**Background**

Small packing halls stack cartons on pallets by hand, and the lifting wears people out. They need a collaborative palletizing station: a robot arm with its controls, infeed and gripper, which works beside people and is delivered ready to connect. The maker is a machine and sheet-metal shop that buys its castings. It has no heat-treatment furnace, and money for a few small moulds but not for die-casting dies.

**Goals**

- Load two pallets in turn, so that one can be changed while the other fills.
- Carry 20 kg at the tool flange, gripper included. The reference carton is 500 × 320 × 340 mm and 15 kg; it stays upright and touches its neighbours on the pallet.
- Stack three layers over the whole pallet, at six cartons a minute.
- Accept carton widths from 300 to 340 mm.
- Sell for about €12,000, at 200 stations a year.

**Constraints**

- Pallets: 1,200 × 1,100 × 150 mm. Cartons arrive 550 mm above the floor.
- Floor area: at most 3.4 m long and 3.9 m wide, pallets included. No drilling into the floor.
- Mass: at most 500 kg without cartons.
- Supply: one 230 V, 16 A outlet, 2.5 kW; compressed air at 6 bar.
- Tool flange: ISO 9409-1-50-4-M6.
- Carton dust and the odd splash: IP54 for the arm.
- No fence. The site connects its own area scanner. Safety functions to PL d, category 3. Fingers must not be drawn in at the infeed.

## Design

**What the farthest carton asks**

The arm stands between the pallets and the infeed comes in from the rear, so one swing serves all three places. Each pallet begins 362 mm from the arm's axis. The farthest carton's centre is then 1,402 mm to the side and 303 mm along, or 1,434 mm away.

With the tool plumb, the wrist covers 126 mm of that. On the bottom layer the two links must span 1,394 mm. I make them 780 and 680 mm, together 1,460. Two links of 680 would fall short.

The shoulder axis is 1,322 mm above the floor. The third layer then needs only 1,311 mm of span, so a lifting column would add cost for height that nobody asked for.

**Torque, joint by joint**

At full stretch 20 kg hangs 1.586 m from the shoulder: 20 × 9.81 × 1.586 = 311 N m. The arm's own weight adds about 215 N m by estimate, so the shoulder holds about 526 N m. The elbow holds about 213 N m. Wrist pitch carries 20 × 9.81 × 0.126 = 25 N m while the tool is plumb.

| Axes | Motor × ratio × 0.8 | Rated / peak | Brake at the output |
|---|---|---|---|
| Base, shoulder | 6.8 × 120 | 650 / 1,070 N m | 1,440 N m |
| Elbow | 2.9 × 120 | 275 / 459 N m | 660 N m |
| Wrist, three axes | 0.75 × 100 | 60 / 107 N m | 120 N m |

Three sizes cover six axes. The elbow's drive can't hold the shoulder, nor the wrist's the elbow. With one size fewer, some joint would therefore get the next larger drive, and the shoulder would have to lift its extra weight. More sizes would split small batches further, against the price aim.

The reducers are strain wave units with a crossed roller bearing that carries the next link. Planetary gears cost less, but 5 arcminutes of play at 1.59 m is 2.3 mm for one joint, and they rarely leave a wide hole through the middle.

**One cartridge, slid in from the output side**

Reducer, motor, brake and encoder flange centre one another by pilots with 0.02 mm of play. They form a cartridge that is built on the bench and then slides into its housing. The drive's accuracy therefore lies in turned pieces, and the casting offers it a bore and a threaded shelf.

The housings are A356, sand cast round one core. Even the commonest is needed only 600 times a year, which doesn't pay for a die. The foundry does the T6 treatment, since the shop can't. The small caps are moulded in PC-ABS.

Links join by spigots. Two radial dowels clock each joint and carry torque, and countersunk radial screws draw it tight. The upper tube is 6061, 100 × 4 mm. At 526 N m its plain wall sees 526,000 / 27,800 = 19 MPa, and about three times that beside the pin holes. The tubes are bought drawn, sawn, and bonded to turned fittings.

**Hose and wires inside the arm**

An outside hose pack would catch on stacked cartons. So a 6 mm hose, the 48 V pair and a bus cable run through hollow output tubes, 26 mm wide in the large joints and 14 mm in the lined wrist. The hose parts at unions under the caps, so one joint can come out without pulling the whole hose. It ends in a rotary union on the last axis. A 10 A fuse in the forearm protects the thinner wrist wires.

**Gripping a carton that touches its neighbours**

Side clamps need room between cartons, so the gripper lifts by the top. A few large suction cups would lose much of their grip when one leaks. A foam plate of 340 × 250 mm stays inside the carton's outline and has many small cells, in rows on both sides of the flaps' seam. Its 36 cells of 24 mm at 0.6 bar pull 36 × 452 mm² × 0.06 MPa = 980 N, against 147 N of carton. Each cell draws through a 0.8 mm orifice, so an open cell doesn't take the vacuum from the rest. The ejector sits in the plate, which keeps the volume to be emptied small.

**Standing without floor anchors**

The cabinet could carry the arm, but its 2 mm sheet has two door openings. A separate column, 160 × 160 × 8 mm, does it instead. At 526 N m its bending lowers the tool by about 0.2 mm. The cabinet only covers it, with a 1.5 mm sealed gap at the roof.

The deck's own feet stand 230 mm to each side. About 390 kg, the station without its conveyor, resists 390 × 9.81 × 0.23 = 880 N m there. In a power cut at speed the brakes can ask for up to 1,440. The 55 kg left under the mass limit would add only 55 × 9.81 × 0.23 = 124 N m as ballast, so two bolted bars carry feet out to the sides. The nearest tipping line moves to 0.69 m from the arm's axis, good for about 2,600 N m. The same bars carry the pallet stops and sensors.

Base and column are welded S235, the cabinet folded DC01. Laser cutting and a press brake suit 200 a year without tools.

**Keeping fingers out of the belt**

The belt runs at 0.2 m/s on crowned rollers. The guides hang on slotted straps, which set the lane from 280 to 385 mm. The idler moves 24 mm to tension the belt, so a fixed guard would open a gap. Its guard rides on the axle and keeps its 4 mm at every setting. The drive roller moves as well, to tension the chain; a fixed lip set at 4 mm could then stand 8 mm away. So it has such a guard too. This one's ends ride on the axle inside the rails, where they clear sprocket and chain, and a wide notch in the motor plate lets it through. An upturned tongue closes the nip's near end, and the chain case the far one.

**Stopping beside people**

The scanner's signal ramps the arm down in 0.5 s and holds it with the motors. The stop button starts the same ramp; 0.8 s later a relay cuts power and closes the brakes without firmware. The vacuum stays on. Each joint reports through two processors and two encoders to a bought safety controller.

**Build and service**

Base, column, cabinet and conveyor frame are welded and coated first. The mounting plate goes onto the base, its rail devices snap on, and the cabinet is lowered over it. The arm then goes up joint by joint, with hose and wires threaded at each step; then the caps close, and the gripper goes on last. Boards and unions stay in reach under the caps, and the ejector's filter at the plate's end. A hatch opens on the rear connectors.

**Check against the brief**

- Payload: holding is met for upright cartons, with 526 of 650 N m at the shoulder and 213 of 275 at the elbow; fast moves are to be tested. The gripper, about 4 kg as drawn, and a carton make 19 of the 20 kg. With the tool level, a 15 kg carton alone puts 15 × 9.81 × 0.498 = 73 N m on the wrist, over its rated 60. It stays open: the controller must bar such tilts under load, or the slim 88 mm housings must grow for a larger drive.
- Two pallets, three layers: met in reach, 1,394 of 1,460 mm for the farthest reference carton. Over the nearest one the elbow bends to about 148° of its 150°, a thin margin. Paths past cabinet and stacks are to be tested. Changing one pallet while the other fills isn't shown: separate scanner fields for each side must be worked out.
- Six cartons a minute: to be tested. The 2,000 W drive supply limits a full-reach lift to about 90°/s.
- Stopping: to be tested. At 120°/s a downward stop at full stretch would need roughly 1,050 of 1,070 N m at the shoulder, and more with the elbow lowering too. So the speeds at which shoulder and elbow lower may add up to 90°/s at most, watched by the safety controller. At full stretch the elbow's turning loads the shoulder less than the shoulder's own, so the same ramp needs at most 526 + 524 × 90 / 120 = 919 N m, at some cost in cycle time. In a power cut the brakes can exceed every reducer's peak; the reducers' maker must confirm this rare overload.
- Carton widths: met, 270 to 375 mm with 10 mm of play, for 300 to 340.
- Floor area: met, 3.02 × 3.46 m of 3.4 × 3.9 over knob, chain guard and feet.
- No floor drilling: met for tipping, 2,600 against 1,440 N m; the feet's grip against the base brake's turn must be worked out.
- Mass: 445 kg by estimate, to be weighed.
- Infeed height: met, 552 mm for 550, set by the feet.
- Tool flange: met, four M6 on a 50 mm circle.
- Supply: one 230 V, 16 A inlet. Full outputs make 2,000 + 240 + 120 = 2,360 W, so with losses the input would pass 2.5 kW: the controller must cap the drives lower, and the peak input is to be tested. Air: the parts suit 6 bar; the pressure left at the ejector must be worked out.
- IP54 and contact forces: to be tested. PL d, category 3: not shown; failure rates and diagnostics must be calculated.
- Infeed nips: both guards move with their rollers and keep their 4 mm at every setting. Both are to be tested with a test finger.
- Volume: the processes suit 200 a year. The reducers' slim cases are made to order, which ties the arm to one supplier.
- Price: not costed; parts and hours must be summed against €12,000 before release. Three joint sizes, sand castings and folded sheet serve it.

design.py (build123d, millimetres) builds the pieces and their assembly, and ends with product, the parts list, where each made piece names the folder of its shop programs. Its other words: bodies: what moves as one, the first standing still; joins: how the copies of a body hold; joints: a tree, each at 0 in the pose drawn; loose: taken away before the rest moves; stops: copies that meet at the end of a range; couples: gears, screws, belts and cables; cables: drawn only; order: each copy with the way it comes from, and how far; show: about six seconds of the product at work; bends: pressed aside as the other moves; yearly: how many are made in a year; spec: the ratings, loads, sizes and flows of such a product; drives: what moves each axis; tools: tool points with their payload; unit: two parts of one bought reducer or screw. Part 1 of 6:

FILE: design.py
"""Collaborative palletizing station: a six-axis arm on a control cabinet, with base, infeed conveyor and vacuum gripper."""

import math
from collections import defaultdict
from dataclasses import dataclass
from functools import cache
from typing import NamedTuple

from build123d import *


# ---- Fits and threads
PRESS = 0.06  # interference on the diameter
KNURLED = 0.08  # interference of a knurled seat
SEAT, TURNING_SEAT = 0.012, 0.02  # interference of a ball bearing's inner ring, and of an outer ring that turns
FLOATING = 0.03  # play of an outer ring that slides or is bonded
SEAL_OVER = 0.2  # a shaft seal's rubber coat over its seat, and its lip under the shaft
SLIP = 0.04  # play of a spigot or a running seat
CENTRING = 0.02  # play of the pilots that keep reducer, motor, brake and encoder flange in line
BUSH_PRESS, BUSH_OVER = 0.04, 0.06  # a sintered bush's interference, and its bore over the nominal size as sold, of which 0.035 closes
BOND, TUBE_BOND = 0.1, 0.4  # play of a bonded seat, and of a spigot in a drawn tube's bore
PITCH = {2.5: 0.45, 3: 0.5, 4: 0.7, 5: 0.8, 6: 1, 8: 1.25, 10: 1.5, 12: 1.75, 16: 2}
CLEAR = {2.5: 2.9, 3: 3.4, 4: 4.5, 5: 5.5, 6: 6.6, 8: 9, 10: 11, 12: 13.5}
CAP_HEAD = {2.5: (4.5, 2), 3: (5.5, 2.5), 4: (7, 3), 5: (8.5, 4), 6: (10, 5), 8: (13, 6), 10: (16, 8), 12: (18, 10)}  # head, key
BUTTON_HEAD = {3: (5.7, 1.65, 2), 4: (7.6, 2.2, 2.5), 5: (9.5, 2.75, 3), 6: (10.5, 3.3, 4), 8: (14, 4.4, 5)}  # head, height, key
SUNK_KEY = {3: 2, 4: 2.5, 5: 3, 6: 4, 10: 6}
WASHER = {5: (5.3, 10, 1), 8: (8.4, 16, 1.6), 10: (10.5, 20, 2)}  # ISO 7089, hardened, under the hubs' screws: bore, outside, thickness
CLINCH = {4: (5.4, 7.9, 2), 5: (6.4, 8.7, 2), 6: (8.7, 11, 4)}  # a clinch nut's shank, body and height
STANDOFF_FLATS = {3: 5.5, 6: 10}
SUNK_HEAD = 2.24  # ISO 10642 head over thread
SUNK_BELOW = 0.3  # a countersunk head lies so far under the surface
EDGE_BREAK = 0.3  # cut edges that a hand meets on pieces that aren't tumbled are dressed so far
LENGTHS = (6, 8, 10, 12, 16, 20, 25, 30, 35, 40, 45, 50, 55, 60, 65, 70, 80, 90, 100)

# ---- Axes of the arm
AXIS_X, SHOULDER_Z = 793, 1322
UPPER_ARM, FOREARM, ELBOW_OFFSET, FLANGE_OFFSET = 780, 680, 178, 113
SWING, UPPER_SLOPE, FORE_SLOPE = -9, 41.5, -65.5


@dataclass(frozen=True)
class Tail:
    """What lies behind the motor: rear bearing, encoders and power board"""
    name: str
    tube_r: float  # output tube
    tube_wall: float
    tube_seat_r: float
    bush_r: float
    bearing: tuple  # number, bore, outside, width
    waves: int  # of the washer that preloads it
    flange_r: float  # encoder flange
    rim_r: float
    height: float
    screw_r: float  # brake screws
    screw: int
    ring_r: float  # encoder rings
    board_r: float
    standoff: int
    lead: float  # a motor wire
    sleeve: float  # where it passes a wall
    phase_r: float  # its terminal
    terminal_hole: float


LARGE = Tail("Large", 16, 3, 15, 17, ("6808", 40, 52, 7), 5, 46, 36, 12, 41.5, 4, 24, 46, 10, 3, 5, 39.8, 3.2)
SMALL = Tail("Small", 9, 1.5, 8.5, 9.5, ("6805", 25, 37, 7), 4, 32, 25, 11, 28.5, 3, 16, 32, 8, 1.6, 3, 29, 2.15)
FLANGE_WALL, RING_WIDTH, READER_HEIGHT, READER_ANGLE, READER_ARC, READER_HOLE_ANGLE = 4, 4, 5, 240, 50, 198  # encoders
RING_LIP, RING_JACK = 0.8, 2.5  # the output ring's stop, and the jacking threads that draw both rings off their low-strength bond
POST_R, POST_ANGLES, BRAKE_ANGLES = 28, (60, 180, 300), (0, 120, 240)
BOARD_T, BOARD_HOLE_R, LOGIC_R, CLIP_STANDOFF, CLIP_T = 1.6, 10, 32, 6, 1
WAVE_WASHER, WAVE_FREE, WAVE_STRIP, BEARING_LIP, LEAD_RISE = 2, 3.2, 0.5, 1.5, 3.5  # the wave washer's fitted and free height and its strip
BRAKE_PILOT, BRAKE_SPLINES, GEAR_PILOT, NOTCH_D = 1.2, (12, 3, 1.2), 2, 20  # the splines' count, width and height; the shelf's notches for the leads
BRIDGE_R, BRIDGE_ANGLE, BRIDGE_ARC, BRIDGE_T, BRIDGE_SCREW_ANGLE = (25.5, 35.5), 120, 96, 8, 18  # heat bridge under the large boards' transistors
LEAD_ANGLES, BRAKE_LEAD_ANGLE, THERMISTOR_ANGLE, ENCODER_ANGLES = (84, 120, 156), -85, -80, (-142, -106)  # where the leads meet the boards
BUS_ANGLE, ONWARD_ANGLE, TOOL_ANGLE, INNER_SOCKET_R = -12, -28, -90, 18  # the logic board's sockets: one at its rim, two that face the hollow shaft
TERMINAL_ANGLES, SUPPLY_ANGLES, SUPPLY_PITCH = (-3, -20, 14, -37), (2, -35), 4  # 48 V to the port and to the hub: the large board's terminals, the small one's sockets
GAP, RING_REBATE, PILOT = 1, 1, 3  # gap at the output, the greased track of its rubber ring, length of the wave generator's pilot
V_RING_STRETCH, LINER_PRESS = 0.02, 0.1  # the least share by which a V-ring is stretched on its seat; a PTFE liner's interference
CUP_WALL, CUP_BOSS = 0.8, 3  # the flexspline's wall, and the thickness of the boss in its floor
SEAL_WEB, SEAL_LEAD, SEAL_MOUTH = 1.5, (2, 3.5), (0.4, 1.2)  # between front bearing and shaft seal; rise and length of the lead-ins on shaft and bore, DIN 3760
RING_PIN, RING_PIN_OUT = (2, 6), 1.5  # keeps the gap ring from turning
GASKET_T, GASKET_SET, CAP_DRAFT, CAP_ANGLE, NOSE_ANGLE = 1, 0.8, 3, 125, 50
CAP_RIBS, CAP_GROOVE = 14, (2, 0.3)  # over a cap's nose half; width and depth of the grooves between them
GATE_D = 2  # a cap is gated on a pip inside it, away from its gasket and its face
CAST_STOCK, HOSE, HOSE_LANE = 2.5, 6, 6.5
UNION, UNION_Z, KNEE_UNION_Z, LINER_WALL = (10.4, 28), -84, 40, 0.5  # the hose's unions, in the large joints' noses and in the forearm's housing; the wrist's liners
RIM_RUN_OUT, DOWEL_BELOW, DOWEL_PLAY = 28, 0.3, 0.02  # where a rim's chamfer ends beside a flared neck; a radial dowel under the surface, and its play, h8 in H7


@dataclass(frozen=True)
class Size:
    """One size of joint. Its z runs along the axis toward the output, its x through the side port."""
    name: str
    tail: Tail
    r: float  # barrel
    wall: float
    nose_r: float  # the egg's small end, which leads the cables to the port
    nose_x: float
    back: float  # cap face
    front: float
    face: float  # where the next link seats
    port: float
    neck_r: float
    flare_r: float
    port_r: float
    depth: float  # of the spigots
    spigot_r: float
    spigot_wall: float
    port_screw: int
    port_angles: tuple  # of the radial screws, to each side of each dowel
    dowels: tuple  # diameter, pulling thread and depth in the spigot of the two that carry the torque across it
    cap_h: float
    cap_wall: float
    cap_screw: int
    cap_inset: float
    hub_r: float
    hub_floor: float
    hub_screws: tuple  # count, thread, radius
    hub_pilot: float  # how far the hub reaches over the reducer's output ring
    v_ring: tuple  # type, height of its section, width on its seat, fitted and free width
    gap_t: float  # gap ring
    gear: tuple  # reducer's size, the joint's rated and peak N m and degrees a second, reducer's grams
    ratio: int
    gear_length: float
    flex_r: float
    cup: tuple  # the flexspline's length and its boss's radius, as in a long-cup component set
    output_r: float
    gear_screws: tuple  # places round the circle, thread, radius
    tie_screw: int  # two of them hold the cartridge together
    wave: tuple  # the wave generator's cam radius inside its flexible bearing, its width, and its depth in the case
    flange_t: float
    shelf: float  # height of the ring that carries the cartridge
    motor: tuple  # outside, stack, air gap's diameter, rotor bore, end winding, N m
    can_r: float
    bearing: tuple
    seal: tuple
    inner_seal: tuple  # between rotor shaft and output tube
    shaft_screws: tuple  # count, thread, radius
    shaft_room_r: float
    brake: tuple  # radius, length, N m

    slip = property(lambda j: round(SLIP + j.r / 1400, 2))  # play of its wide spigots
    gear_r = property(lambda j: j.r - j.wall)
    track_z = property(lambda j: j.front - RING_REBATE)
    track_r = property(lambda j: j.output_r + j.v_ring[1] + 1)
    v_ring_top = property(lambda j: j.track_z + j.v_ring[3])
    output_z = property(lambda j: j.v_ring_top + j.hub_pilot)
    hub_washer_t = property(lambda j: WASHER[j.hub_screws[1]][2])
    gear_top = property(lambda j: j.front - j.gap_t)
    gear_z = property(lambda j: j.gear_top - j.gear_length)
    gear_pilot_r = property(lambda j: j.flex_r + 3)
    wave_z = property(lambda j: j.gear_z + j.wave[2])
    cup_top = property(lambda j: j.wave_z + j.cup[0])
    can_z = property(lambda j: j.gear_z - j.flange_t)
    shelf_z = property(lambda j: j.can_z - j.flange_t)
    shelf_r = property(lambda j: j.can_r + 0.5)
    seal_z = property(lambda j: j.gear_z - j.seal[2])
    bearing_z = property(lambda j: j.seal_z - SEAL_WEB - j.bearing[3])
    inner_seal_z = property(lambda j: j.wave_z - PILOT - 0.5 - j.inner_seal[2])
    stack_top = property(lambda j: j.bearing_z - 1 - j.motor[4])
    stack_z = property(lambda j: j.stack_top - j.motor[1])
    wall_z = property(lambda j: j.stack_z - j.motor[4] - 1)
    rear_z = property(lambda j: j.wall_z - j.tail.bearing[3])
    brake_z = property(lambda j: j.rear_z - WAVE_WASHER - BEARING_LIP)
    encoder_z = property(lambda j: j.brake_z - j.brake[1])
    post_z = property(lambda j: j.encoder_z - j.tail.height)
    tube_z = property(lambda j: j.post_z - 1 - RING_WIDTH + RING_LIP)
    power_z = property(lambda j: j.post_z - j.tail.standoff)
    logic_z = property(lambda j: j.power_z - BOARD_T - j.tail.standoff)
    clip_z = property(lambda j: j.logic_z - BOARD_T - CLIP_STANDOFF)
    cap_z = property(lambda j: -j.back - GASKET_SET)
    gate_x = property(lambda j: -round(j.r / 3))
    rim_chamfer = property(lambda j: j.wall / 2)
    rim_run_out = property(lambda j: RIM_RUN_OUT * (j.flare_r > j.front))
    # The leads leave the motor at four of the places of the reducer's screws, where the shelf is notched instead.
    lead_pitch = property(lambda j: 720 / j.gear_screws[0])
    lead_angles = property(lambda j: [(round(LEAD_ANGLES[1] / j.lead_pitch) + k) * j.lead_pitch for k in (-1, 0, 1)])
    brake_angle = property(lambda j: -j.lead_pitch * (90 // j.lead_pitch))


# A joint's rated torque is its motor's, times the ratio, times 0.8 for the reducer's losses; it stays under the reducer's limit for average torque.
SHOULDER = Size("Shoulder", LARGE, r=88, wall=6, nose_r=50, nose_x=64, back=128, front=74, face=92, port=118, neck_r=72, flare_r=80,
                port_r=70, depth=20, spigot_r=70, spigot_wall=11, port_screw=6, port_angles=(18, 36, 54), dowels=(12, 6, 8),
                cap_h=10, cap_wall=2.5, cap_screw=4, cap_inset=8, hub_r=80, hub_floor=10, hub_screws=(8, 10, 48), hub_pilot=3, v_ring=("VL-130", 6.5, 6, 8, 10.5), gap_t=6,
                gear=(45, 650, 1070, 120, 6200), ratio=120, gear_length=58, flex_r=57, cup=(50.3, 36), output_r=66, gear_screws=(24, 6, 75.5), flange_t=6, shelf=18,
                motor=(130, 28, 92, 62, 6, 6.8), can_r=69.5, bearing=("6813", 65, 85, 10), seal=(70, 90, 7), inner_seal=(32, 52, 5),
                tie_screw=4, wave=(40, 16, 5), shaft_screws=(6, 4, 30), shaft_room_r=25, brake=(58, 22, 12))
ELBOW = Size("Elbow", LARGE, r=67, wall=5, nose_r=36, nose_x=55, back=128, front=72, face=88, port=95, neck_r=60, flare_r=60,
             port_r=53, depth=16, spigot_r=59, spigot_wall=9, port_screw=5, port_angles=(18, 36, 54), dowels=(8, 5, 7),
             cap_h=9, cap_wall=2.5, cap_screw=4, cap_inset=8, hub_r=65, hub_floor=8, hub_screws=(8, 8, 36), hub_pilot=3, v_ring=("VA-95", 6, 6.8, 9, 11), gap_t=5,
             gear=(32, 275, 459, 120, 2700), ratio=120, gear_length=47, flex_r=41, cup=(37.8, 26), output_r=48, gear_screws=(20, 5, 56), flange_t=5, shelf=16,
             motor=(85, 28, 62, 48, 6, 2.9), can_r=48, bearing=("6810", 50, 65, 7), seal=(58, 72, 8), inner_seal=(32, 42, 4),
             tie_screw=4, wave=(29.5, 12, 9), shaft_screws=(6, 3, 24), shaft_room_r=19, brake=(46, 18, 5.5))
WRIST = Size("Wrist", SMALL, r=44, wall=4, nose_r=26, nose_x=29, back=76, front=60, face=69, port=57, neck_r=40, flare_r=40,
             port_r=35, depth=12, spigot_r=35, spigot_wall=7, port_screw=4, port_angles=(25, 50), dowels=(6, 4, 5),
             cap_h=7, cap_wall=2, cap_screw=3, cap_inset=6, hub_r=40, hub_floor=4.5, hub_screws=(6, 5, 21.5), hub_pilot=2, v_ring=("VA-60", 5, 5.5, 7, 9), gap_t=4,
             gear=(20, 60, 107, 180, 720), ratio=100, gear_length=30, flex_r=26, cup=(28.8, 16), output_r=31, gear_screws=(16, 3, 36.5), flange_t=4, shelf=12,
             motor=(60, 15, 44, 33, 4, 0.75), can_r=33, bearing=("6807", 35, 47, 7), seal=(40, 50, 4), inner_seal=(18, 24, 3),
             tie_screw=2.5, wave=(17.8, 8, 4), shaft_screws=(4, 3, 15), shaft_room_r=11, brake=(32, 14, 1.2))
FUSE, FUSE_X = (56, 14, 16), 20  # the wrist's fuse, in the forearm housing's cap
KNEE_BACK, KNEE_FRONT = 95, ELBOW_OFFSET - ELBOW.face  # the forearm's housing, which has no drive


class Fitting(NamedTuple):
    """A link's end, from the port's face to the tube: its outside as (radius, height) and the height of its inner cone."""
    size: Size
    tube: tuple
    outside: tuple
    cone: float

    length = property(lambda f: f.outside[-1][1])


UPPER_TUBE, FORE_TUBE, LAP = (100, 4), (80, 3), 50  # walls and lap
LINK_PIN = (4, 16, 0.8)  # spring pins ISO 8752, which clock the fittings in their tube: diameter, length, wall
SHOULDER_END = Fitting(SHOULDER, UPPER_TUBE, ((80, 6), (56, 40), (56, 46), (52, 48), (52, 54)), 38)
ELBOW_END = Fitting(ELBOW, UPPER_TUBE, ((60, 8), (58, 10), (58, 18), (55, 24), (55, 32), (52, 34), (52, 41)), 12)
KNEE_END = Fitting(ELBOW, FORE_TUBE, ((60, 6), (45, 30), (45, 38), (42, 40), (42, 49)), 30)
WRIST_END = Fitting(WRIST, FORE_TUBE, ((40, 22), (41.5, 24), (41.5, 42)), 12)
UPPER_TUBE_LENGTH = UPPER_ARM - SHOULDER.port - SHOULDER_END.length - ELBOW.port - ELBOW_END.length
FORE_TUBE_LENGTH = FOREARM - ELBOW.port - KNEE_END.length - WRIST.port - WRIST_END.length

# ---- Tool flange, ISO 9409-1-50-4-M6, and gripper
ISO_R, ISO_CIRCLE_R, ISO_RECESS_R, ISO_RECESS, ISO_SCREW, ISO_PIN, TOOL_FLOOR = 31.5, 25, 15.75, 6, 6, 6, 14
TOOL_LENGTH, TOOL_BORE_R = FLANGE_OFFSET - WRIST.face, 9
COUPLING_COLLAR, COUPLING_PLUG = 2, 20  # the tool's air and signal coupling, inside the flange and out of its face
COUPLING_THREAD, COUPLING_NUT = (16, 5), (23, 3)  # its thread, M16 x 1, and how far that stands in the recess; its round nut's diameter and height
SWIVEL, COLLET, SWIVEL_THREAD, COUPLING_LEAD_R = (11, 10), (10, 10), (6, 5), 9.3  # the hose's rotary union on the coupling's back: its hexagon, its collet and its thread, each with its length; where the lead enters beside it
STEM_D, STEM_LENGTH, STEM_FLANGE_T, STEM_FILLET, STEM_FOOT_R, STEM_FOOT_CIRCLE_R = 32, 170, 7, 3, 40, 31
STEM_BORE, STEM_PILOT = 20, 4
PAD_L, PAD_W, PAD_CORNER, SHELL_H, SHELL_ROOF, SHELL_CHAMFER, SOLE_T, FOAM_T, FOAM_SQUEEZE = 340, 250, 12, 33, 4, 3, 3, 12, 3
SHELL_RIM, SOLE_INSET, SOLE_SCREW_X, SOLE_SCREW_Y, PILLAR_R = 12, 7, 120, 80, 9
PILLARS = ((-100, -60), (-100, 60), (-80, 0), (0, -80), (0, 80))  # at 0.6 bar the sole sags 0.25, at 105 MPa
BAY_X, BAY_HALF, BAY_WALL, BAY_CORNER = 32, 46, 10, 6.5  # the ejector's bay, open at the plate's end and walled off from the vacuum
WELL_X, WELL_HALF, WELL_FLOOR, FOAM_WELL_D = -25, 18, 17, 66  # the hand hole under the stem, where hose and lead are plugged in
SUCTION_PITCH, SUCTION_COUNT, SUCTION_D, FOAM_HOLE_D, FOAM_SCREW_D = 40, (8, 6), 0.8, 24, 9.5  # an uncovered cell leaks 4 l/min through its orifice
EJECTOR, EJECTOR_SCREW_X, PORT_Z, PORT_LENGTH, FILTER_D = (137, 91, 28), (80, 140), 25, 5, 22
SPIGOT_Y, SPIGOT_D, SPIGOT_BORE, SPIGOT_LENGTH, SPIGOT_RING = 33, 14, 9, 9, (11.5, 1.5)  # the ejector's suction spigot with its O-ring
CARTON, CARTON_WALL = (500, 320, 340), 3

# ---- Base, bars and pallets
DECK_Z, DECK_T, SKIRT_Z, BASE_FRONT, BASE_HALF = 197, 6, 4, -7, 362
BEAM_X, BEAM, BEAM_WALL, BEAM_HALF, WING_HALF = 1485, 90, 4, 750, 850
WING_X = (BEAM_X - 5, BEAM_X + BEAM + 5)
BAR, BAR_WALL, BAR_START, BAR_END, BAR_SCREW_Y, BAR_FOOT_T = 80, 4, 550, 1726, (600, 700), 8
STOP_Y, STOP_Z, STOP_HEEL, STOP_T = (962, 1400), (40, 65, 145), 1515, 10  # the stops meet the pallet's middle and outer runners, and its deck
LENS_D, LENS_CORNER = 12, 14  # the pallet sensor's
BAR_SCREW, NUT_STRIP, SENSOR_DROP, GROMMET = 10, (170, 30, 10), (1515, -150), 12
SLOT_X, SLOT_Z = (1147, 1315), (105, 165)
FEET_X, FEET_Y, FOOT_BAR, FOOT_BAR_Z, FOOT_STUD, PLUG_D = (45, 1400), 230, (80, 16), 125, 175, 50
FOOT_NUT = 14.8
PAD_T, PAD_HALF, PAD_HALF_X = 20, 150, 147  # plate under the column
PALLET, PALLET_X = (1100, 1200, 150), 240
BAR_X, BAR_Z = BEAM_X + BEAM - BEAM_WALL - BAR / 2, DECK_Z - DECK_T - BEAM + BEAM_WALL + BAR / 2

# ---- Column and riser
ROOF_Z, ARM_PLATE_T, ARM_PLATE_X, ARM_PLATE_HALF, ARM_BOLT, WASHER_T = 1120, 20, (698, 1013), 92, 72, 2.5
COLUMN, COLUMN_WALL, COLUMN_FOOT, COLUMN_FOOT_T, COLUMN_BOLT, COLUMN_HEAD, COLUMN_HEAD_T, COLUMN_HEAD_CORNER = 160, 8, 280, 20, 115, 180, 25, 8
ARM_PLATE_Z = ROOF_Z + 1
RISER_Z = ARM_PLATE_Z + ARM_PLATE_T
RISER_H, RISER_R, RISER_BORE_R, RISER_SCREW_R = SHOULDER_Z - SHOULDER.face - RISER_Z, 88, 62, 75
BOX_X, BOX_Z, DROP_X, DROP_D, DROP_Z, RISER_HOLE = 884, 1187, 960, 40, 1163, 24
BOX_SCREW_X = (910, 990)

# ---- Cabinet
SHEET = 2
CABINET_LENGTH, CABINET_HALF, CHAMFER, DESK_RUN, DESK_ANGLE = 1055, 175, 30, 260, 46
SEAMS, SILL, SILL_T, SILL_SCREW_X, LIP = (54, 672, 887, 1007), 25, 3, (-440, 440), 20
KNEE_Z = ROOF_Z - DESK_RUN * math.tan(math.radians(DESK_ANGLE))
DESK_LENGTH = DESK_RUN / math.cos(math.radians(DESK_ANGLE))
PANEL_Z = DECK_Z + SILL
DOOR_GAP, DOOR_REAR, DOOR_TOP, DOOR_DROP, LOCK_INSET, SIDE_LOCK_Z, SIDE_HINGE_Z = 3, 565, 1092, 36, 28, (310, 788), (340, 980)
FRONT_DOOR_HALF, FRONT_DOOR_Z, FRONT_LOCK_Y, FRONT_HINGE_Y = 122, (228, 806), 99, 82
HINGE_IN, HINGE_DEEP, HINGE_PIN, HINGE_LENGTH, TORQUE_HINGE_LENGTH, DOOR_SWING, DOOR_LIP = 6, 8, 6, 40, 60, 90, 16  # concealed hinges
WING, ROOF_GAP = (26, 6, 14), 1.5  # the locks' wings; the gap round the column's head
SEAL_SQUEEZE, SEAL_HEEL = 0.25, 0.7  # the share of the gap by which an edge seal's lip is bent aside, and its width on the frame's edge
STAY_T, STAY_R, STAY_CENTRE, STAY_HOOK = 3, (160, 190), 14, 23
HATCH, HATCH_AT, HATCH_LAP = (250, 340), (850, 425), 20  # service hatch behind the column
CLIP_X, CLIP_Y, CLIP_Z = 36, 93.5, (290, 450)  # where the mains cables are held on the front door
SCREEN, SCREEN_UP, BUTTON_UP, BUTTON_PITCH, BUTTON_HOLE = (250, 158), 235, 77, 54, 22.5
SCREEN_CUT, SCREEN_SCREWS = (222, 134), (236, 146)
LAMP_X, LAMP_Y, ISOLATOR_Z = 341, 127, 672
VENT, VENT_CUT, VENT_SCREWS, FRONT_VENT_Z, SIDE_VENT = 146, 116, 105, 315, (466, 1002)
INLET_Y, INLET_Z = -140, (619, 460, 386, 215)
DUCT_X, DUCT_Y = (1075, 1470), -140
PLATE_X, PLATE_Y, PLATE_TOP, PLATE_FOOT_X, PLATE_SCREW_Z, PLATE_LIP = 130, -70, 900, (180, 580), (400, 820), 32
COLUMN_EARTH = (20, 700)  # y and z of its earth screw
RAIL_X, RAIL_Z = (170, 650), 770  # top-hat rail EN 60715, 35 x 7.5
DEVICES = {  # width, height, depth, x, z on the mounting plate
    "Controller": (300, 170, 80, 330, 350), "Drive supply": (295, 127, 45, 330, 530), "Shunt": (120, 60, 40, 600, 560),
    "Mains filter": (90, 50, 40, 540, 470), "Air regulator": (60, 100, 50, 560, 340), "Air valve": (30, 70, 35, 650, 340)}
ON_RAIL = {  # width, height, depth, x on the rail
    "Breaker": (36, 85, 70, (190,)), "Logic supply": (45, 90, 100, (232,)), "Safety controller": (45, 100, 110, (279,)), "Safety relay": (45, 100, 110, (325,)),
    "Contactor": (45, 80, 85, (375, 425)), "Belt contactor": (18, 80, 70, (457, 476)), "Terminals": (110, 50, 60, (541,)), "Motor relay": (22.5, 80, 90, (610,))}
WIRE_DUCT_Z, FILTER_BLOCK = (660, 865), 14

# ---- Conveyor
BELT_X, BELT_Z, BELT_HALF, BELT_T, FRAME_HALF = (1520, 2965), 552, 172, 2, 230
CHANNEL, CHANNEL_T, CHANNEL_Z, ROLLER_INSET = (60, 30), 3, 480, 28
TAKE_UP, CHAIN_TAKE_UP, JACK_SCREW, JACK_Y, END_PLATE_T, END_PLATE_Y = 24, 4, (6, 40), 206, 5, 195  # the idler's travel is 1.6% of the belt
ROLLER_R, ROLLER_BORE_R, ROLLER_HALF, ROLLER_BEARING = 25, 16, 178, ("6202", 15, 35, 11)
CROWN, CROWN_HALF, ROLLER_MOUTH = 0.4, 90, (18, 12)  # the rollers taper from the middle half outward; radius and depth of their mouths
LEG, LEG_X, LEG_Z, LEG_PLATE_T, BRACE, BRACE_Z = 50, (1630, 2760), 155, 20, 40, 208
LEG_WALL, BRACE_WALL, AXLE_R = 2.5, 2, 9
GUIDE, GUIDE_LIFTS, GUIDE_JOINT = (700, 15, 45), (60, 105), 5  # the near and the far guide's tops over the rails
LANE, LANE_RANGE, ENTRY_FLARE, GUIDE_POST_X, STRAP = 330, (280, 385), 3, (90, 510), (20, 5)  # set for the carton's width and 10 more
BED_START, BED_LIP, BED_STRIP_Y, NIP_GAP = 1572, 14, 181, 4
NIP_GUARD_BACK, NIP_GUARD_NOSE, NIP_GUARD_PLAY = 45, 12, 0.5  # from a roller's axis to its guard's back and to its cheeks' ends; its play in the frame
BED_NOSE = (9, 20, 5)  # the bed's edge at the drive roller, bent down to lead the belt on: length, angle, depth
CHAIN_PITCH, CHAIN_CENTRES, TEETH, TOOTH_W, SPROCKET_Y = 9.525, 157, 11, 5.3, 186  # ISO 606 06B-1, 44 links; the belt runs at 0.2 m/s
MOTOR_X, MOTOR_FACE_Y, MOTOR_PLATE_T, MOTOR_BOLT = 2860, 175, 5, 36.8
GUARD_X, GUARD_Z, GUARD_DEEP, GUARD_SCREW_X = (2790, 2985), (325, BELT_Z - BELT_T), 55, (2810, 2880)
CHEEK_SCREW_X, CHEEK_SCREW_Z, KEY = (2930, 2970), 470, (5, 16)
EYE_X, TIE_X, TIE_Y, TIE_SCREW = 1660, 1530, 100, 6
ROLLER_Z = BELT_Z - BELT_T - ROLLER_R
ROLLER_X = (BELT_X[0] + ROLLER_INSET, BELT_X[1] - ROLLER_INSET)
BELT_MID, LEG_Y, GUIDE_Y = sum(BELT_X) / 2, FRAME_HALF - LEG / 2, FRAME_HALF - CHANNEL[1] / 2 - 1
MOTOR_Z = ROLLER_Z - math.sqrt(CHAIN_CENTRES ** 2 - (ROLLER_X[1] - MOTOR_X) ** 2)

X, Y, Z = Vector(1, 0, 0), Vector(0, 1, 0), Vector(0, 0, 1)
UP = (Align.CENTER, Align.CENTER, Align.MIN)
DOWN = (Align.CENTER, Align.CENTER, Align.MAX)
FLIP = Rot(180, 0, 0)


# ======== Features that many pieces share

def polar(r, angle, z=0):
    return Vector(r * math.cos(math.radians(angle)), r * math.sin(math.radians(angle)), z)


def circle_of(count, r, z=0, start=None):
    return [polar(r, (180 / count if start is None else start) + 360 * k / count, z) for k in range(count)]


def corners(half_x, half_y, z=0):
    return [Vector(sx * half_x, sy * half_y, z) for sx in (-1, 1) for sy in (-1, 1)]


def frame(origin, x_dir, z_dir):
    return Plane(origin, x_dir=x_dir, z_dir=z_dir).location


def point(place, *at):
    return (place * Pos(*at)).position


def way(place, *along):
    return point(place, *along) - place.position


class Bore(NamedTuple):
    """A drilled hole. A tapped one has its thread's diameter; the drill goes three pitches deeper in a blind one, and the tap two past a through one."""
    at: Vector
    along: Vector
    d: float
    depth: float
    tap: bool = False
    blind: bool = False
    sink: float = 0
    ream: bool = False

    core = property(lambda b: round((b.d - PITCH[b.d]) * 20) / 20 if b.tap else b.d)
    threaded = property(lambda b: b.depth + (0 if b.blind else 2 * PITCH[b.d] + 0.1))
    drilled = property(lambda b: b.threaded + (3 * PITCH[b.d] if b.blind else 0.5) if b.tap else b.depth + 1)
    tip = property(lambda b: b.drilled + 0.3 * b.core)


def tapped(points, along, d, depth, blind=False):
    return [Bore(Vector(p), along, d, depth, True, blind) for p in points]


def cleared(points, along, screw, depth):
    return [Bore(Vector(p), along, CLEAR[screw], depth) for p in points]


def sunk(points, along, screw, depth):
    return [Bore(Vector(p), along, CLEAR[screw], depth, sink=round(SUNK_HEAD * screw + 2 * SUNK_BELOW, 2)) for p in points]


def drill(bores):
    """Cuts the holes into the part that is being built."""
    cuts = []
    for b in bores:
        side = [(0, -1), (b.sink / 2, -1), (b.sink / 2, 0), (b.d / 2, (b.sink - b.d) / 2)] if b.sink else [(0, -1), (b.d / 2, -1)]
        side += [(b.d / 2, b.threaded), (b.core / 2, b.threaded)] if b.tap else []
        side += [(b.core / 2, b.drilled), (0, b.tip)]
        section = Face(Wire.make_polygon([(r, 0, z) for r, z in side]))
        cuts.append(Solid.revolve(section, 360, Axis.Z).moved(Plane(b.at, z_dir=b.along).location))
    if cuts:
        add(cuts, mode=Mode.SUBTRACT)


def chamfered(profile):
    """A turned section as plain points: (r, z, c) is a corner with a chamfer c."""
    points = []
    for k, p in enumerate(profile):
        if len(p) == 2:
            points.append(p)
            continue
        for q in (profile[k - 1], profile[(k + 1) % len(profile)]):
            step = p[2] / math.dist(p[:2], q[:2])
            points.append((p[0] + (q[0] - p[0]) * step, p[1] + (q[1] - p[1]) * step))
    return points


def turned(profile, bores=()):
    with BuildPart() as piece:
        with BuildSketch(Plane.XZ):
            Polygon(*chamfered(profile), align=None)
        revolve(axis=Axis.Z)
        drill(bores)
    return piece.part


def ring(inner_r, outer_r, z0, z1, bores=()):
    return turned([(inner_r, z0), (outer_r, z0), (outer_r, z1), (inner_r, z1)], bores)


def box_tube(side, wall, length, bores=()):
    """Square hollow section along z."""
    with BuildPart() as tube:
        with BuildSketch():
            RectangleRounded(side, side, 2 * wall)
            RectangleRounded(side - 2 * wall, side - 2 * wall, wall, mode=Mode.SUBTRACT)
        extrude(amount=length)
        drill(bores)
    return tube.part


def span(x0, x1, y0, y1):
    return [(x0, y0), (x1, y0), (x1, y1), (x0, y1)]


def blank(outline, holes=(), windows=(), corner=0):
    """A flat outline with round holes (x, y, d) and windows (x, y, width, height, corner radius)."""
    with BuildSketch() as flat:
        add(Face(Wire.make_polygon([(*p, 0) for p in outline])))
        if corner:
            fillet(flat.vertices(), corner)
        for x, y, d in holes:
            with Locations((x, y)):
                Circle(d / 2, mode=Mode.SUBTRACT)
        for x, y, w, h, r in windows:
            with Locations((x, y)):
                RectangleRounded(w, h, r, mode=Mode.SUBTRACT)
    return flat.sketch


class Flange(NamedTuple):
    """An edge flange, left of the line a to b, folded up. Its leaf is a height, or a sketch with x along that line; sizes are outside ones."""
    a: tuple
    b: tuple
    leaf: object
    angle: float = 90
    flanges: tuple = ()


class Sheet(NamedTuple):
    """A piece of sheet or plate: its base on z = 0, its flanges, and the holes that are drilled afterwards."""
    t: float
    base: Sketch
    flanges: tuple = ()
    bores: tuple = ()

    radius = property(lambda s: s.t if s.t < 3 else 4)
    k = property(lambda s: 0.38 if s.radius <= s.t else 0.43)


def patch(x0, x1, y0, y1):
    return Face(Wire.make_polygon([(*p, 0) for p in span(x0, x1, y0, y1)]))


def leaves(sheet, flat=False, sketch=None, flanges=None, at=Location()):
    """The flat faces as (place, face) and the bends as (place, width, angle, allowance), folded or laid out."""
    sketch, flanges = (sheet.base, sheet.flanges) if sketch is None else (sketch, flanges)
    outer, faces, bends = sheet.radius + sheet.t, [], []
    for f in flanges:
        width, setback = math.dist(f.a, f.b), outer * math.tan(math.radians(f.angle / 2))
        allowance = math.radians(f.angle) * (sheet.radius + sheet.k * sheet.t)
        edge = frame((*f.a, 0), (f.b[0] - f.a[0], f.b[1] - f.a[1], 0), Z) * Pos(0, -setback)
        sketch = sketch.cut(patch(0, width, 0, setback + 1).moved(edge))
        for x in (-sheet.t, width):  # a relief, where metal lies beside the bend
            if sketch.intersect(patch(x + 0.5, x + sheet.t - 0.5, 0.5, 1).moved(edge)):
                sketch = sketch.cut(patch(x, x + sheet.t, -sheet.t / 2, setback + 1).moved(edge))
        leaf = patch(0, width, 0, f.leaf) if isinstance(f.leaf, (int, float)) else f.leaf
        fold = Pos(0, allowance) if flat else Pos(0, 0, outer) * Rot(f.angle, 0, 0) * Pos(0, 0, -outer)
        more = leaves(sheet, flat, leaf.cut(patch(-1, width + 1, -1, setback)), f.flanges, at * edge * fold * Pos(0, -setback))
        faces += more[0]
        bends += [(at * edge, width, f.angle, allowance), *more[1]]
    return [(at, sketch.faces()[0]), *faces], bends


def folded(sheet):
    faces, bends = leaves(sheet)
    with BuildPart() as piece:
        for place, face in faces:
            extrude(face.moved(place), sheet.t, dir=way(place, 0, 0, 1))
        for place, width, angle, _ in bends:
            section = Face(Wire.make_polygon([(0, 0, 0), (width, 0, 0), (width, 0, sheet.t), (0, 0, sheet.t)]))
            add(Solid.revolve(section, angle, Axis((0, 0, sheet.radius + sheet.t), X)).moved(place))
        drill(sheet.bores)
    return piece.part


def dressed(part, longer_than=50):
    """Sheet or tube with the long square edges of its outline and windows broken; the round holes' edges lie under what is fitted in them."""
    with BuildPart() as piece:
        add(part)
        normals = defaultdict(list)
        for face in piece.faces():
            for edge in face.edges():
                normals[edge].append(face.normal_at(edge @ 0.5))
        square = [edge for edge, n in normals.items() if len(n) == 2 and abs(n[0].dot(n[1])) < 0.1]
        chamfer([e for e in square if not e.is_closed and e.length > longer_than], EDGE_BREAK)
    return piece.part


# ======== Standard parts

def socket_screw(profile, key, top, deep):
    with BuildPart() as screw:
        add(turned(profile))
        with BuildSketch(Plane.XY.offset(top)):
            RegularPolygon(key / 2, 6, major_radius=False)
        extrude(amount=-deep, mode=Mode.SUBTRACT)
    return screw.part


def make_cap_screw(d, length):
    head, key = CAP_HEAD[d]
    return socket_screw([(0, -length), (d / 2, -length, min(0.12 * d, 0.6)), (d / 2, 0), (head / 2, 0), (head / 2, d, 0.08 * d), (0, d)], key, d, 0.55 * d)


def make_button_screw(d, length):
    head, height, key = BUTTON_HEAD[d]
    dome = [(head / 2, 0), (head / 2, 0.15 * height), (0.45 * head, 0.4 * height), (0.35 * head, 0.75 * height), (0.22 * head, height), (0, height)]
    return socket_screw([(0, -length), (d / 2, -length, min(0.12 * d, 0.6)), (d / 2, 0), *dome], key * 0.85, height, 0.6 * height)


def make_sunk_screw(d, length):
    head = SUNK_HEAD * d
    return socket_screw([(0, -length), (d / 2, -length, 0.1 * d), (d / 2, (d - head) / 2), (head / 2, 0), (0, 0)], SUNK_KEY[d], 0, 0.44 * d)


def dowel(d, length):
    return turned([(0, 0), (d / 2, 0, 0.1 * d), (d / 2, length, 0.1 * d), (0, length)])


def pulling_thread(screw):
    return tapped([(0, 0, 0)], Z, screw, screw + 1, True)


def make_port_dowel(d, length, screw):
    r = (d - DOWEL_PLAY) / 2
    return turned([(0, 0), (r, 0, 0.3), (r, length, 0.6), (0, length)], pulling_thread(screw))


def make_link_pin():
    d, length, wall = LINK_PIN
    with BuildPart() as pin:
        Cylinder(d / 2, length, align=DOWN)
        chamfer(pin.edges().filter_by(GeomType.CIRCLE), wall / 2)
        Cylinder(d / 2 - wall, length, align=DOWN, mode=Mode.SUBTRACT)
        Box(0.5, d, length, align=(Align.CENTER, Align.MAX, Align.MAX), mode=Mode.SUBTRACT)
    return pin.part


def make_jack_screw():
    d, length = JACK_SCREW
    with BuildPart() as screw:
        with BuildSketch():
            RegularPolygon(5, 6, major_radius=False)
        extrude(amount=4)
        add(turned([(0, -length), (d / 2, -length, 0.6), (d / 2, 0), (0, 0)]))
    return screw.part


def nut(d, flats, height):
    with BuildPart() as piece:
        with BuildSketch():
            RegularPolygon(flats / 2, 6, major_radius=False)
            Circle(d / 2, mode=Mode.SUBTRACT)
        extrude(amount=height)
    return piece.part


def make_foot_nut():
    return nut(16, 24, FOOT_NUT)


def make_plate_washer():
    return ring(6.5, 12, 0, WASHER_T)


def make_panel_nut():
    return nut(22, 27, 4)


def make_lock_nut():
    return nut(16, 19, 3)


def clinch_nut(d):
    shank, body, height = CLINCH[d]
    return turned([(d / 2, -0.9), (shank / 2, -0.9), (shank / 2, 0), (body / 2, 0), (body / 2, height), (d / 2, height)])


def make_clinch_nut_m4():
    return clinch_nut(4)


def make_clinch_nut_m5():
    return clinch_nut(5)


def make_clinch_nut_m6():
    return clinch_nut(6)


def make_earth_stud():
    return turned([(0, 0), (3.75, 0), (3.75, 1, 0.25), (2.67, 1), (2.67, 2), (3, 2), (3, 16, 0.6), (0, 16)])


def make_earth_washer():
    return ring(4.2, 8, 0, 1.6)


def make_earth_lug():
    with BuildPart() as lug:
        with BuildSketch():
            Circle(6)
            with Locations((6, 0)):
                Rectangle(12, 3.4)
            Circle(3.2, mode=Mode.SUBTRACT)
        extrude(amount=0.8)
        with BuildSketch(Plane.YZ.offset(11)), Locations((0, 2)):  # crimp barrel
            Circle(2.45)
        extrude(amount=10.5)
    return lug.part


def make_earth_nut():
    return nut(6, 10, 5.2)


def grommet(hole, bore, panel, barb):
    """It is pushed in from one side; the panel's outer face is z = 0."""
    r, flange = hole / 2, hole / 2 + 2 + barb
    return turned([(bore / 2, 2, 0.4), (flange, 2, 0.6), (flange, 0), (r, 0), (r, -panel), (r + barb, -panel), (r - 0.6, -panel - 3), (bore / 2, -panel - 3, 0.4)])


def standoff(length, d=3):
    with BuildPart() as post:
        with BuildSketch():
            RegularPolygon(STANDOFF_FLATS[d] / 2, 6, major_radius=False)
        extrude(amount=length)
        Cylinder(d / 2, 2 * d, align=DOWN)
        with Locations((0, 0, length)):
            Hole(d / 2, 2 * d - 1)
    return post.part


def make_clip_standoff():
    return standoff(CLIP_STANDOFF)


def board_standoff(t: Tail):
    return standoff(t.standoff)


def raceway(bearing, play=0):
    """The inner ring's outside with its groove, from z = 0 up; with play, what runs in it."""
    _, bore, outside, width = bearing
    land, edge = bore / 2 + 0.16 * (outside - bore) + play, 0.3 * (play > 0)
    return [(land, edge), (land, 0.3 * width + play), (land - 0.5, 0.3 * width + play), (land - 0.5, 0.7 * width - play), (land, 0.7 * width - play), (land, width - edge)]


def inner_ring(bearing):
    _, bore, _, width = bearing
    return turned([(bore / 2, 0), *raceway(bearing), (bore / 2, width)])


def outer_ring(bearing):
    """The outer ring with its shields, and its balls as one band"""
    _, bore, outside, width = bearing
    land = outside / 2 - 0.14 * (outside - bore)
    return turned([(land, 0.3), (land, 0), (outside / 2, 0, 0.3), (outside / 2, width, 0.3), (land, width), (land, width - 0.3), *raceway(bearing, 0.05)[::-1]])


# ======== Housings and caps

def egg(j: Size, inset=0):
    """The outline of a housing's rear half and of its cap."""
    r, nose = j.r - inset, j.nose_r - inset
    angle = math.degrees(math.acos((j.r - j.nose_r) / j.nose_x))
    big, small = [polar(r, s * angle) for s in (1, -1)], [X * j.nose_x + polar(nose, s * angle) for s in (1, -1)]
    return Face(Wire([Edge.make_three_point_arc(big[0], (-r, 0), big[1]), Edge.make_line(big[1], small[1]),
                      Edge.make_three_point_arc(small[1], (j.nose_x + nose, 0), small[0]), Edge.make_line(small[0], big[0])]))


def cap_screws(j: Size, z=0):
    return [p for s in (1, -1) for p in (polar(j.r - j.cap_inset, s * CAP_ANGLE, z), X * j.nose_x + polar(j.nose_r - j.cap_inset, s * NOSE_ANGLE, z))]


def spokes(j: Size):
    """The directions of the radial screws that hold a spigot; they keep clear of the housing's nose."""
    return [polar(1, side + s * a) for side in (0, 180) for s in (-1, 1) for a in j.port_angles]


DOWEL_WAYS = (X, -X)  # on one axis, so that the spigot's play lets both find their holes


def reducer_screws(j: Size, z):
    """Class 12.9. At a friction of 0.15 the 20, 16 and 12 of the three sizes hold 3500, 1480 and 240 N m: twice what the brakes can put on them."""
    places, _, r = j.gear_screws
    notched = [a % 360 for a in (*j.lead_angles, j.brake_angle)]
    return [polar(r, a, z) for a in (360 * k / places for k in range(places)) if a not in notched]


def ring_pin_at(j: Size):
    return polar(j.gear_screws[2], j.lead_angles[-1], j.gear_top)


def notches(j: Size):
    """In the shelf: the leads pass them as the cartridge slides in, and the tie screws' heads clock it there."""
    return [polar(j.gear_r - 1 - NOTCH_D / 2, a) for a in (*j.lead_angles, j.brake_angle)]


def tie_screws(j: Size, z):
    return [polar(j.gear_screws[2], j.brake_angle + side, z) for side in (0, 180)]


def port_frame(j: Size):
    return frame((j.port, 0, 0), Y, X)


def socket_bores(j: Size, outer_r, inner_r, z, place=Location()):
    """The jig locates on the seat and its face, as the spigot's does, and both dowels' holes are reamed in line."""
    return ([b for s in spokes(j) for b in sunk([point(place, s * outer_r + Z * z)], -way(place, s), j.port_screw, outer_r - inner_r)]
            + [Bore(point(place, s * outer_r + Z * z), -way(place, s), j.dowels[0], outer_r - inner_r, ream=True) for s in DOWEL_WAYS])


def spigot_bores(j: Size, r, z):
    """Only the drill's point breaks through behind a dowel: its cone stops the dowel, and lets the air out."""
    return ([b for s in spokes(j) for b in tapped([s * r + Z * z], -s, j.port_screw, j.spigot_wall)]
            + [Bore(s * r + Z * z, -s, j.dowels[0], j.dowels[2], blind=True, ream=True) for s in DOWEL_WAYS])


def housing_skin(j: Size, back, front, stock=0):
    """Barrel, nose and neck as one body; stock lengthens the three ends that are faced."""
    mouth, spare = j.port - j.depth, 20
    with BuildPart() as skin:
        extrude(egg(j), back + stock, dir=-Z)
        Cylinder(j.r, front + spare, align=UP)
        Cylinder(j.neck_r, j.port + spare, rotation=(0, 90, 0), align=UP)
        fillet([e for e in skin.edges() if e.geom_type in (GeomType.BSPLINE, GeomType.ELLIPSE)], j.wall + 2)
        if j.flare_r > j.neck_r:
            add(turned([(0, mouth - 20), (j.neck_r - 1, mouth - 20), (j.flare_r, mouth - 2), (j.flare_r, j.port + spare), (0, j.port + spare)]).moved(Rot(0, 90, 0)))
        with Locations((0, 0, front + stock)):
            Cylinder(j.r + 1, spare, align=UP, mode=Mode.SUBTRACT)
        split(bisect_by=Plane.YZ.offset(j.port + stock), keep=Keep.BOTTOM)
    return skin.part


def housing_room(j: Size, back, front, driven, past=1):
    """The cored room, with stock on the seats; it runs past the three openings."""
    inside, shelf = j.r - j.wall, j.shelf_z - j.shelf
    if driven:
        barrel = [(inside, shelf - 4), (inside - 4, shelf), (j.shelf_r - CAST_STOCK, shelf), (j.shelf_r - CAST_STOCK, j.shelf_z + CAST_STOCK),
                  (inside - CAST_STOCK, j.shelf_z + CAST_STOCK, 2), (inside - CAST_STOCK, front + past)]
    else:
        barrel = [(inside, front - j.depth - 10), (j.spigot_r - CAST_STOCK, front - j.depth - 2), (j.spigot_r - CAST_STOCK, front + past)]
    egg_top, mouth = min(-2, shelf - 4) if driven else -2, j.port - j.depth
    neck = turned([(0, 0), (j.neck_r - j.wall, 0), (j.neck_r - j.wall, mouth - 7), (j.port_r - CAST_STOCK, mouth - 2), (j.port_r - CAST_STOCK, j.port + past), (0, j.port + past)])
    with BuildPart() as room:
        add(neck.moved(Rot(0, 90, 0)))
        if driven:
            with Locations((0, 0, shelf)):  # the barrel's wall runs on through the neck, round the reducer
                Cylinder(j.r, front - shelf, align=UP, mode=Mode.SUBTRACT)
        extrude(egg(j, j.wall).moved(Pos(0, 0, egg_top)), back + past + egg_top, dir=-Z)
        add(turned([(0, egg_top - 5), (inside, egg_top - 5), *barrel, (0, front + past)]))
        for p in cap_screws(j, -back - past):  # bosses for the cap's screws, tied to the wall
            out = p - X * j.nose_x * (p.X > 0)
            with BuildSketch(Plane(p, x_dir=(out.X, out.Y, 0), z_dir=Z)):
                with Locations((5, 0)):
                    SlotCenterToCenter(10, 3 * j.cap_screw)
            extrude(amount=past + 4.5 * j.cap_screw, mode=Mode.SUBTRACT)
    return room.part


def housing_bores(j: Size, back, front, driven):
    """The tapped holes for the cap, those for the cartridge, and the radial holes."""
    radial = socket_bores(j, j.flare_r, j.port_r, -j.depth / 2, port_frame(j))
    return (tapped(cap_screws(j, -back), Z, j.cap_screw, 2.5 * j.cap_screw, True),
            tapped(reducer_screws(j, j.shelf_z), -Z, j.gear_screws[1], j.shelf + 2) if driven else [],
            radial if driven else radial + socket_bores(j, j.r, j.spigot_r, front - j.depth / 2, Rot(0, 0, 90)))


def housing_seats(j: Size, front, driven):
    """The machined bores from the output side, as (radius, floor)."""
    return [(j.gear_r, j.shelf_z), (j.shelf_r, j.shelf_z - j.shelf - 1)] if driven else [(j.spigot_r, front - j.depth - 10)]

def cast_housing(j: Size, back, front, driven):
    with BuildPart() as housing:
        add(housing_skin(j, back, front))
        if j.rim_run_out:  # the rim's chamfer runs out beside a flared neck
            tip_r, tip_z, reach = j.r + 0.5, front - j.rim_chamfer - 0.5, j.rim_chamfer + 1
            with BuildSketch(Plane.XZ.rotated((0, 0, j.rim_run_out))):
                Polygon((tip_r, tip_z), (tip_r + reach, tip_z + reach), (tip_r - reach, tip_z + reach), align=None)
            revolve(axis=Axis.Z, revolution_arc=360 - 2 * j.rim_run_out, mode=Mode.SUBTRACT)
            with Locations(*[polar(tip_r, s * j.rim_run_out, tip_z) for s in (1, -1)]):
                Cone(0, reach, reach, align=UP, mode=Mode.SUBTRACT)
        else:
            chamfer(housing.faces().sort_by(Axis.Z)[-1].edges(), j.rim_chamfer)
        add(housing_room(j, back, front, driven), mode=Mode.SUBTRACT)
        for k, (r, floor) in enumerate(housing_seats(j, front, driven)):
            lead_in = [(r, front - 0.5), (r + 1.5, front + 1)] if k == 0 else [(r, front + 1)]
            add(turned([(0, floor), (r, floor), *lead_in, (0, front + 1)]), mode=Mode.SUBTRACT)
        seat = turned([(0, -j.depth - 0.5), (j.port_r, -j.depth - 0.5), (j.port_r, -0.5), (j.port_r + 1.5, 1), (0, 1)])
        add(seat.moved(port_frame(j)), mode=Mode.SUBTRACT)
        if driven:
            with Locations(*[p + Z * (j.shelf_z + 1) for p in notches(j)]):
                Cylinder(NOTCH_D / 2, j.shelf + 5, align=DOWN, mode=Mode.SUBTRACT)
        drill(sum(housing_bores(j, back, front, driven), []))
    return housing.part


def housing(j: Size):
    return cast_housing(j, j.back, j.front, True)


def make_forearm_housing():
    return cast_housing(ELBOW, KNEE_BACK, KNEE_FRONT, False)


def cap_recess_r(j: Size):
    return j.cap_inset - 1.2 * j.cap_wall


def cap_outside(j: Size):
    """The cap as a solid. Its face is ribbed from the axis out into the nose, inside a plain border."""
    with BuildPart() as outside:
        extrude(egg(j), j.cap_h, dir=Z, taper=CAP_DRAFT)
        fillet(outside.faces().sort_by(Axis.Z)[-1].edges(), 0.8 * j.cap_wall)
        pitch = (j.nose_x + j.nose_r - j.cap_inset) / CAP_RIBS
        with BuildSketch(Plane.XY.offset(j.cap_h)):
            with GridLocations(pitch, 1, CAP_RIBS, 1, align=(Align.MIN, Align.CENTER)):
                Rectangle(CAP_GROOVE[0], 2 * j.r)
            add(egg(j, j.cap_inset), mode=Mode.INTERSECT)
            with Locations(*cap_screws(j)):
                Rectangle(3.2 * pitch, 2 * (cap_recess_r(j) + j.cap_wall), mode=Mode.SUBTRACT)
        extrude(amount=-CAP_GROOVE[1], mode=Mode.SUBTRACT)
    return outside.part


def cap_room(j: Size):
    slope = math.tan(math.radians(CAP_DRAFT))
    with BuildPart() as room:
        extrude(egg(j, j.cap_wall), j.cap_h - j.cap_wall, dir=Z, taper=CAP_DRAFT)
        fillet(room.faces().sort_by(Axis.Z)[-1].edges(), 0.4 * j.cap_wall)
        with Locations(*cap_screws(j)):
            boss = cap_recess_r(j) + 0.6 * j.cap_wall
            Cone(boss, boss + slope * j.cap_h, j.cap_h, align=UP, mode=Mode.SUBTRACT)
        with Locations((j.gate_x, 0)):
            Cone(GATE_D / 2, GATE_D / 2 + slope * j.cap_h, j.cap_h, align=UP, mode=Mode.SUBTRACT)
    return room.part


def cap(j: Size):
    slope = math.tan(math.radians(CAP_DRAFT))
    with BuildPart() as piece:
        add(cap_outside(j))
        add(cap_room(j), mode=Mode.SUBTRACT)
        with Locations(*cap_screws(j, j.cap_wall)):
            Cone(cap_recess_r(j), cap_recess_r(j) + slope * j.cap_h, j.cap_h, align=UP, mode=Mode.SUBTRACT)
            Hole(CLEAR[j.cap_screw] / 2)
    return piece.part


def gasket_sheet(j: Size):
    with BuildSketch() as flat:
        add(egg(j))
        add(egg(j, j.wall), mode=Mode.SUBTRACT)
        with Locations(*cap_screws(j)):
            Circle(cap_recess_r(j) + 0.6 * j.cap_wall)
            Circle(CLEAR[j.cap_screw] / 2, mode=Mode.SUBTRACT)
    return Sheet(GASKET_T, flat.sketch)


def gasket(j: Size):
    return folded(gasket_sheet(j))


# ======== Turned pieces of a joint, drawn where they lie on its axis

def hub_section(j: Size):
    """It is centred on the reducer's output ring, which reaches into it; its skirt covers the rubber ring."""
    spigot, inside, floor, top = j.spigot_r - j.slip / 2, j.spigot_r - j.spigot_wall, j.output_z + j.hub_floor, j.face + j.depth
    skirt, seat = j.front + GAP, j.tail.tube_seat_r
    count, d, r = j.hub_screws
    return ([(seat, j.output_z, 0.3), (j.output_r, j.output_z), (j.output_r, j.v_ring_top, 0.3), (j.track_r, j.v_ring_top), (j.track_r, skirt, 0.5), (j.hub_r, skirt, 0.5),
             (j.hub_r, j.face, 0.5), (spigot, j.face), (spigot, top, 0.8), (inside, top, 0.8), (inside, floor), (seat, floor, 0.3)],
            cleared(circle_of(count, r, floor), -Z, d, j.hub_floor) + spigot_bores(j, spigot, j.face + j.depth / 2))


def hub(j: Size):
    return turned(*hub_section(j))


def hub_washer(j: Size):
    """It spreads a screw's preload over the aluminium."""
    bore, outside, thickness = WASHER[j.hub_screws[1]]
    return ring(bore / 2, outside / 2, 0, thickness)


def gap_ring_section(j: Size):
    """The rubber ring's lip slides on the floor of its rebate."""
    inner, outer = j.output_r + 0.5, j.gear_r + 0.045
    return ([(inner, j.gear_top), (outer, j.gear_top, 0.5), (outer, j.front), (j.track_r, j.front), (j.track_r, j.track_z), (inner, j.track_z)],
            [Bore(ring_pin_at(j), Z, RING_PIN[0] + 0.2, RING_PIN_OUT - 0.8, blind=True)])


def gap_ring(j: Size):
    return turned(*gap_ring_section(j))


def front_flange_section(j: Size):
    """It is centred in the reducer's case, so that the wave generator runs within 0.025 of the rigid ring's axis."""
    outer, pilot, seat, seal = j.gear_r - j.slip / 2, (j.motor[0] - CENTRING) / 2, (j.bearing[2] + CENTRING) / 2, j.seal[1] / 2
    shoulder, boss, nose, web = j.bearing_z + j.bearing[3], seal + 2.5, j.gear_pilot_r - CENTRING / 2, j.bearing[2] / 2 - BEARING_LIP
    return ([(seat, j.bearing_z, 0.5), (boss, j.bearing_z, 0.5), (boss, j.can_z - 2), (pilot, j.can_z - 2, 0.5), (pilot, j.can_z), (outer, j.can_z, 0.3), (outer, j.gear_z, 0.3),
             (nose, j.gear_z), (nose, j.gear_z + GEAR_PILOT, 0.4), (j.flex_r, j.gear_z + GEAR_PILOT, 0.3), (j.flex_r, j.gear_z),
             (seal + SEAL_MOUTH[0], j.gear_z), (seal, j.gear_z - SEAL_MOUTH[1]), (seal, j.seal_z), (web, j.seal_z), (web, shoulder), (seat, shoulder)],
            cleared(reducer_screws(j, j.gear_z), -Z, j.gear_screws[1], j.flange_t) + cleared(tie_screws(j, j.gear_z), -Z, j.tie_screw, j.flange_t))


def front_flange(j: Size):
    return turned(*front_flange_section(j))


def lead_holes(j: Size):
    """Angle and sleeve of the three phases and of the winding's thermistor."""
    return [*[(a, j.tail) for a in j.lead_angles], (j.brake_angle, SMALL)]


def brake_pilot_r(t: Tail):
    return t.bearing[2] / 2 - 2


def motor_housing_section(j: Size):
    outer, bore, seat, lip = j.gear_r - j.slip / 2, j.motor[0] / 2, (j.tail.bearing[2] + FLOATING) / 2, brake_pilot_r(j.tail)
    leads = [Bore(polar(j.can_r, a, j.wall_z + LEAD_RISE), -polar(1, a), t.sleeve, j.can_r - bore + 1.5) for a, t in lead_holes(j)]
    return ([(lip, j.brake_z), (j.can_r, j.brake_z, 0.8), (j.can_r, j.shelf_z), (outer, j.shelf_z, 0.5), (outer, j.can_z, 0.3), (bore, j.can_z, 0.5), (bore, j.stack_z),
             (bore - 1.5, j.stack_z), (bore - 1.5, j.wall_z), (seat, j.wall_z, 0.5), (seat, j.brake_z + BEARING_LIP), (lip, j.brake_z + BEARING_LIP)],
            cleared(reducer_screws(j, j.can_z), -Z, j.gear_screws[1], j.flange_t) + cleared(tie_screws(j, j.can_z), -Z, j.tie_screw, j.flange_t) + leads
            + tapped([polar(j.tail.screw_r, a, j.brake_z) for a in BRAKE_ANGLES], Z, j.tail.screw, j.wall_z - j.brake_z if j is SHOULDER else 7.5, j is not SHOULDER))


def motor_housing(j: Size):
    return turned(*motor_housing_section(j))


def wave_screw_length(j: Size):
    return min(n for n in LENGTHS if n >= j.wave[1] + j.shaft_screws[1])


def rotor_shaft_section(j: Size):
    """The ground bore in its front end centres the wave generator, and holds the inner seal. The shaft seal goes on over that end's cone, its closed side first."""
    count, d, r = j.shaft_screws
    rear, bore, (rear_seat, front_seat, land), seal = j.tail.bearing[1] / 2, j.tail.tube_r + 1, rotor_seats(j), j.inner_seal[1] / 2
    seats = [(rear - 1 - BOND / 4, j.encoder_z - 1), (brake_seat(j)[0], j.rear_z - 1.2), (rear_seat, j.wall_z), (rear + 1.5, j.stack_z - 2),
             (j.motor[3] / 2 - BOND / 4, j.stack_top + 0.5), (front_seat, j.bearing_z + j.bearing[3]), (land, j.wave_z - SEAL_LEAD[1])]
    end, room = j.encoder_z - 1.5 - RING_WIDTH, j.stack_z + 4
    outside = [(seats[0][0], end, 0.3), seats[0]]
    for (before, low), (radius, top) in zip(seats, seats[1:]):  # a small step is all lead-in
        outside += [(radius, low + 1) if radius - before < 0.7 else (radius, low, 0.3), (radius, top)]
    return ([(bore, end), *outside, (land - SEAL_LEAD[0], j.wave_z), (seal, j.wave_z, 0.4), (seal, j.inner_seal_z),
             (j.shaft_room_r, j.inner_seal_z), (j.shaft_room_r, room), (bore, room)],
            tapped(circle_of(count, r, j.wave_z), -Z, d, wave_screw_length(j) - j.wave[1] + 1.5 * PITCH[d], True))


def brake_seat(j: Size):
    """The knurl under the brake's hub: radius, from, to."""
    return j.tail.bearing[1] / 2 - 0.5 + KNURLED / 2, j.encoder_z + 1, j.brake_z - 3


def rotor_seats(j: Size):
    """The outside radii that are ground: both bearing seats and the seal's land."""
    return j.tail.bearing[1] / 2 + SEAT / 2, j.bearing[1] / 2 + SEAT / 2, j.seal[0] / 2


def rotor_shaft(j: Size):
    return turned(*rotor_shaft_section(j))


def rotor_spacer_section(j: Size):
    """It passes the wave washer's preload from the rotor to the front bearing's inner ring."""
    bore = (j.bearing[1] + BOND) / 2
    return [(bore, j.stack_top, 0.3), (bore + 1.8, j.stack_top), (bore + 1.8, j.bearing_z), (bore, j.bearing_z, 0.3)], []


def rotor_spacer(j: Size):
    return turned(*rotor_spacer_section(j))


def tube_land_r(t: Tail):
    """The inner seal runs on it: hardened, and ground to h11."""
    return t.tube_r - 0.05


def output_tube_section(j: Size, outside):
    """Its head is bonded into the hub, and the bore of the reducer's output ring steadies it."""
    t = j.tail
    bore, tail, head = t.tube_r - t.tube_wall, t.tube_seat_r - SLIP / 2, t.tube_seat_r - BOND / 4
    end, step, collar, top = j.tube_z, j.post_z + FLANGE_WALL + 0.5, j.output_z, j.output_z + j.hub_floor
    return [(bore, end, 0.3), (tail, end, 0.3), (tail, step), (outside, step + 2), (outside, collar), (head, collar), (head, top, 0.3), (bore, top, 0.3)], []


def output_tube(j: Size):
    return turned(*output_tube_section(j, tube_land_r(j.tail)))


def reader_screws(t: Tail, z):
    r = (t.ring_r + t.rim_r) / 2
    return [polar(r, READER_ANGLE + s * READER_ARC * 0.3, z) for s in (-1, 1)]


def bridge_screws(z):
    return [polar(sum(BRIDGE_R) / 2, BRIDGE_ANGLE + s * BRIDGE_SCREW_ANGLE, z) for s in (-1, 1)]


def encoder_flange_section(t: Tail):
    """Its rim stands on the brake, at z = 0, round the brake's pilot; its back is at -height."""
    seat, floor = t.bush_r - BUSH_PRESS / 2, FLANGE_WALL - t.height
    posts = [polar(POST_R, a, -t.height) for a in POST_ANGLES]
    return ([(seat, -t.height, 0.3), (t.flange_r, -t.height, 0.5), (t.flange_r, 0, 0.3), (t.rim_r, 0, 0.3), (t.rim_r, floor), (seat, floor, 0.3)],
            cleared([polar(t.screw_r, a, -t.height) for a in BRAKE_ANGLES], Z, t.screw, t.height) + cleared(reader_screws(t, -t.height), Z, 2.5, FLANGE_WALL)
            + tapped(posts + bridge_screws(-t.height) * (t is LARGE), Z, 3, t.height if POST_R > t.rim_r else FLANGE_WALL)
            + [Bore(polar((t.ring_r + t.rim_r) / 2, READER_HOLE_ANGLE, -t.height), Z, SMALL.sleeve, FLANGE_WALL)])  # the motor reader's lead


def encoder_flange(t: Tail):
    return turned(*encoder_flange_section(t))
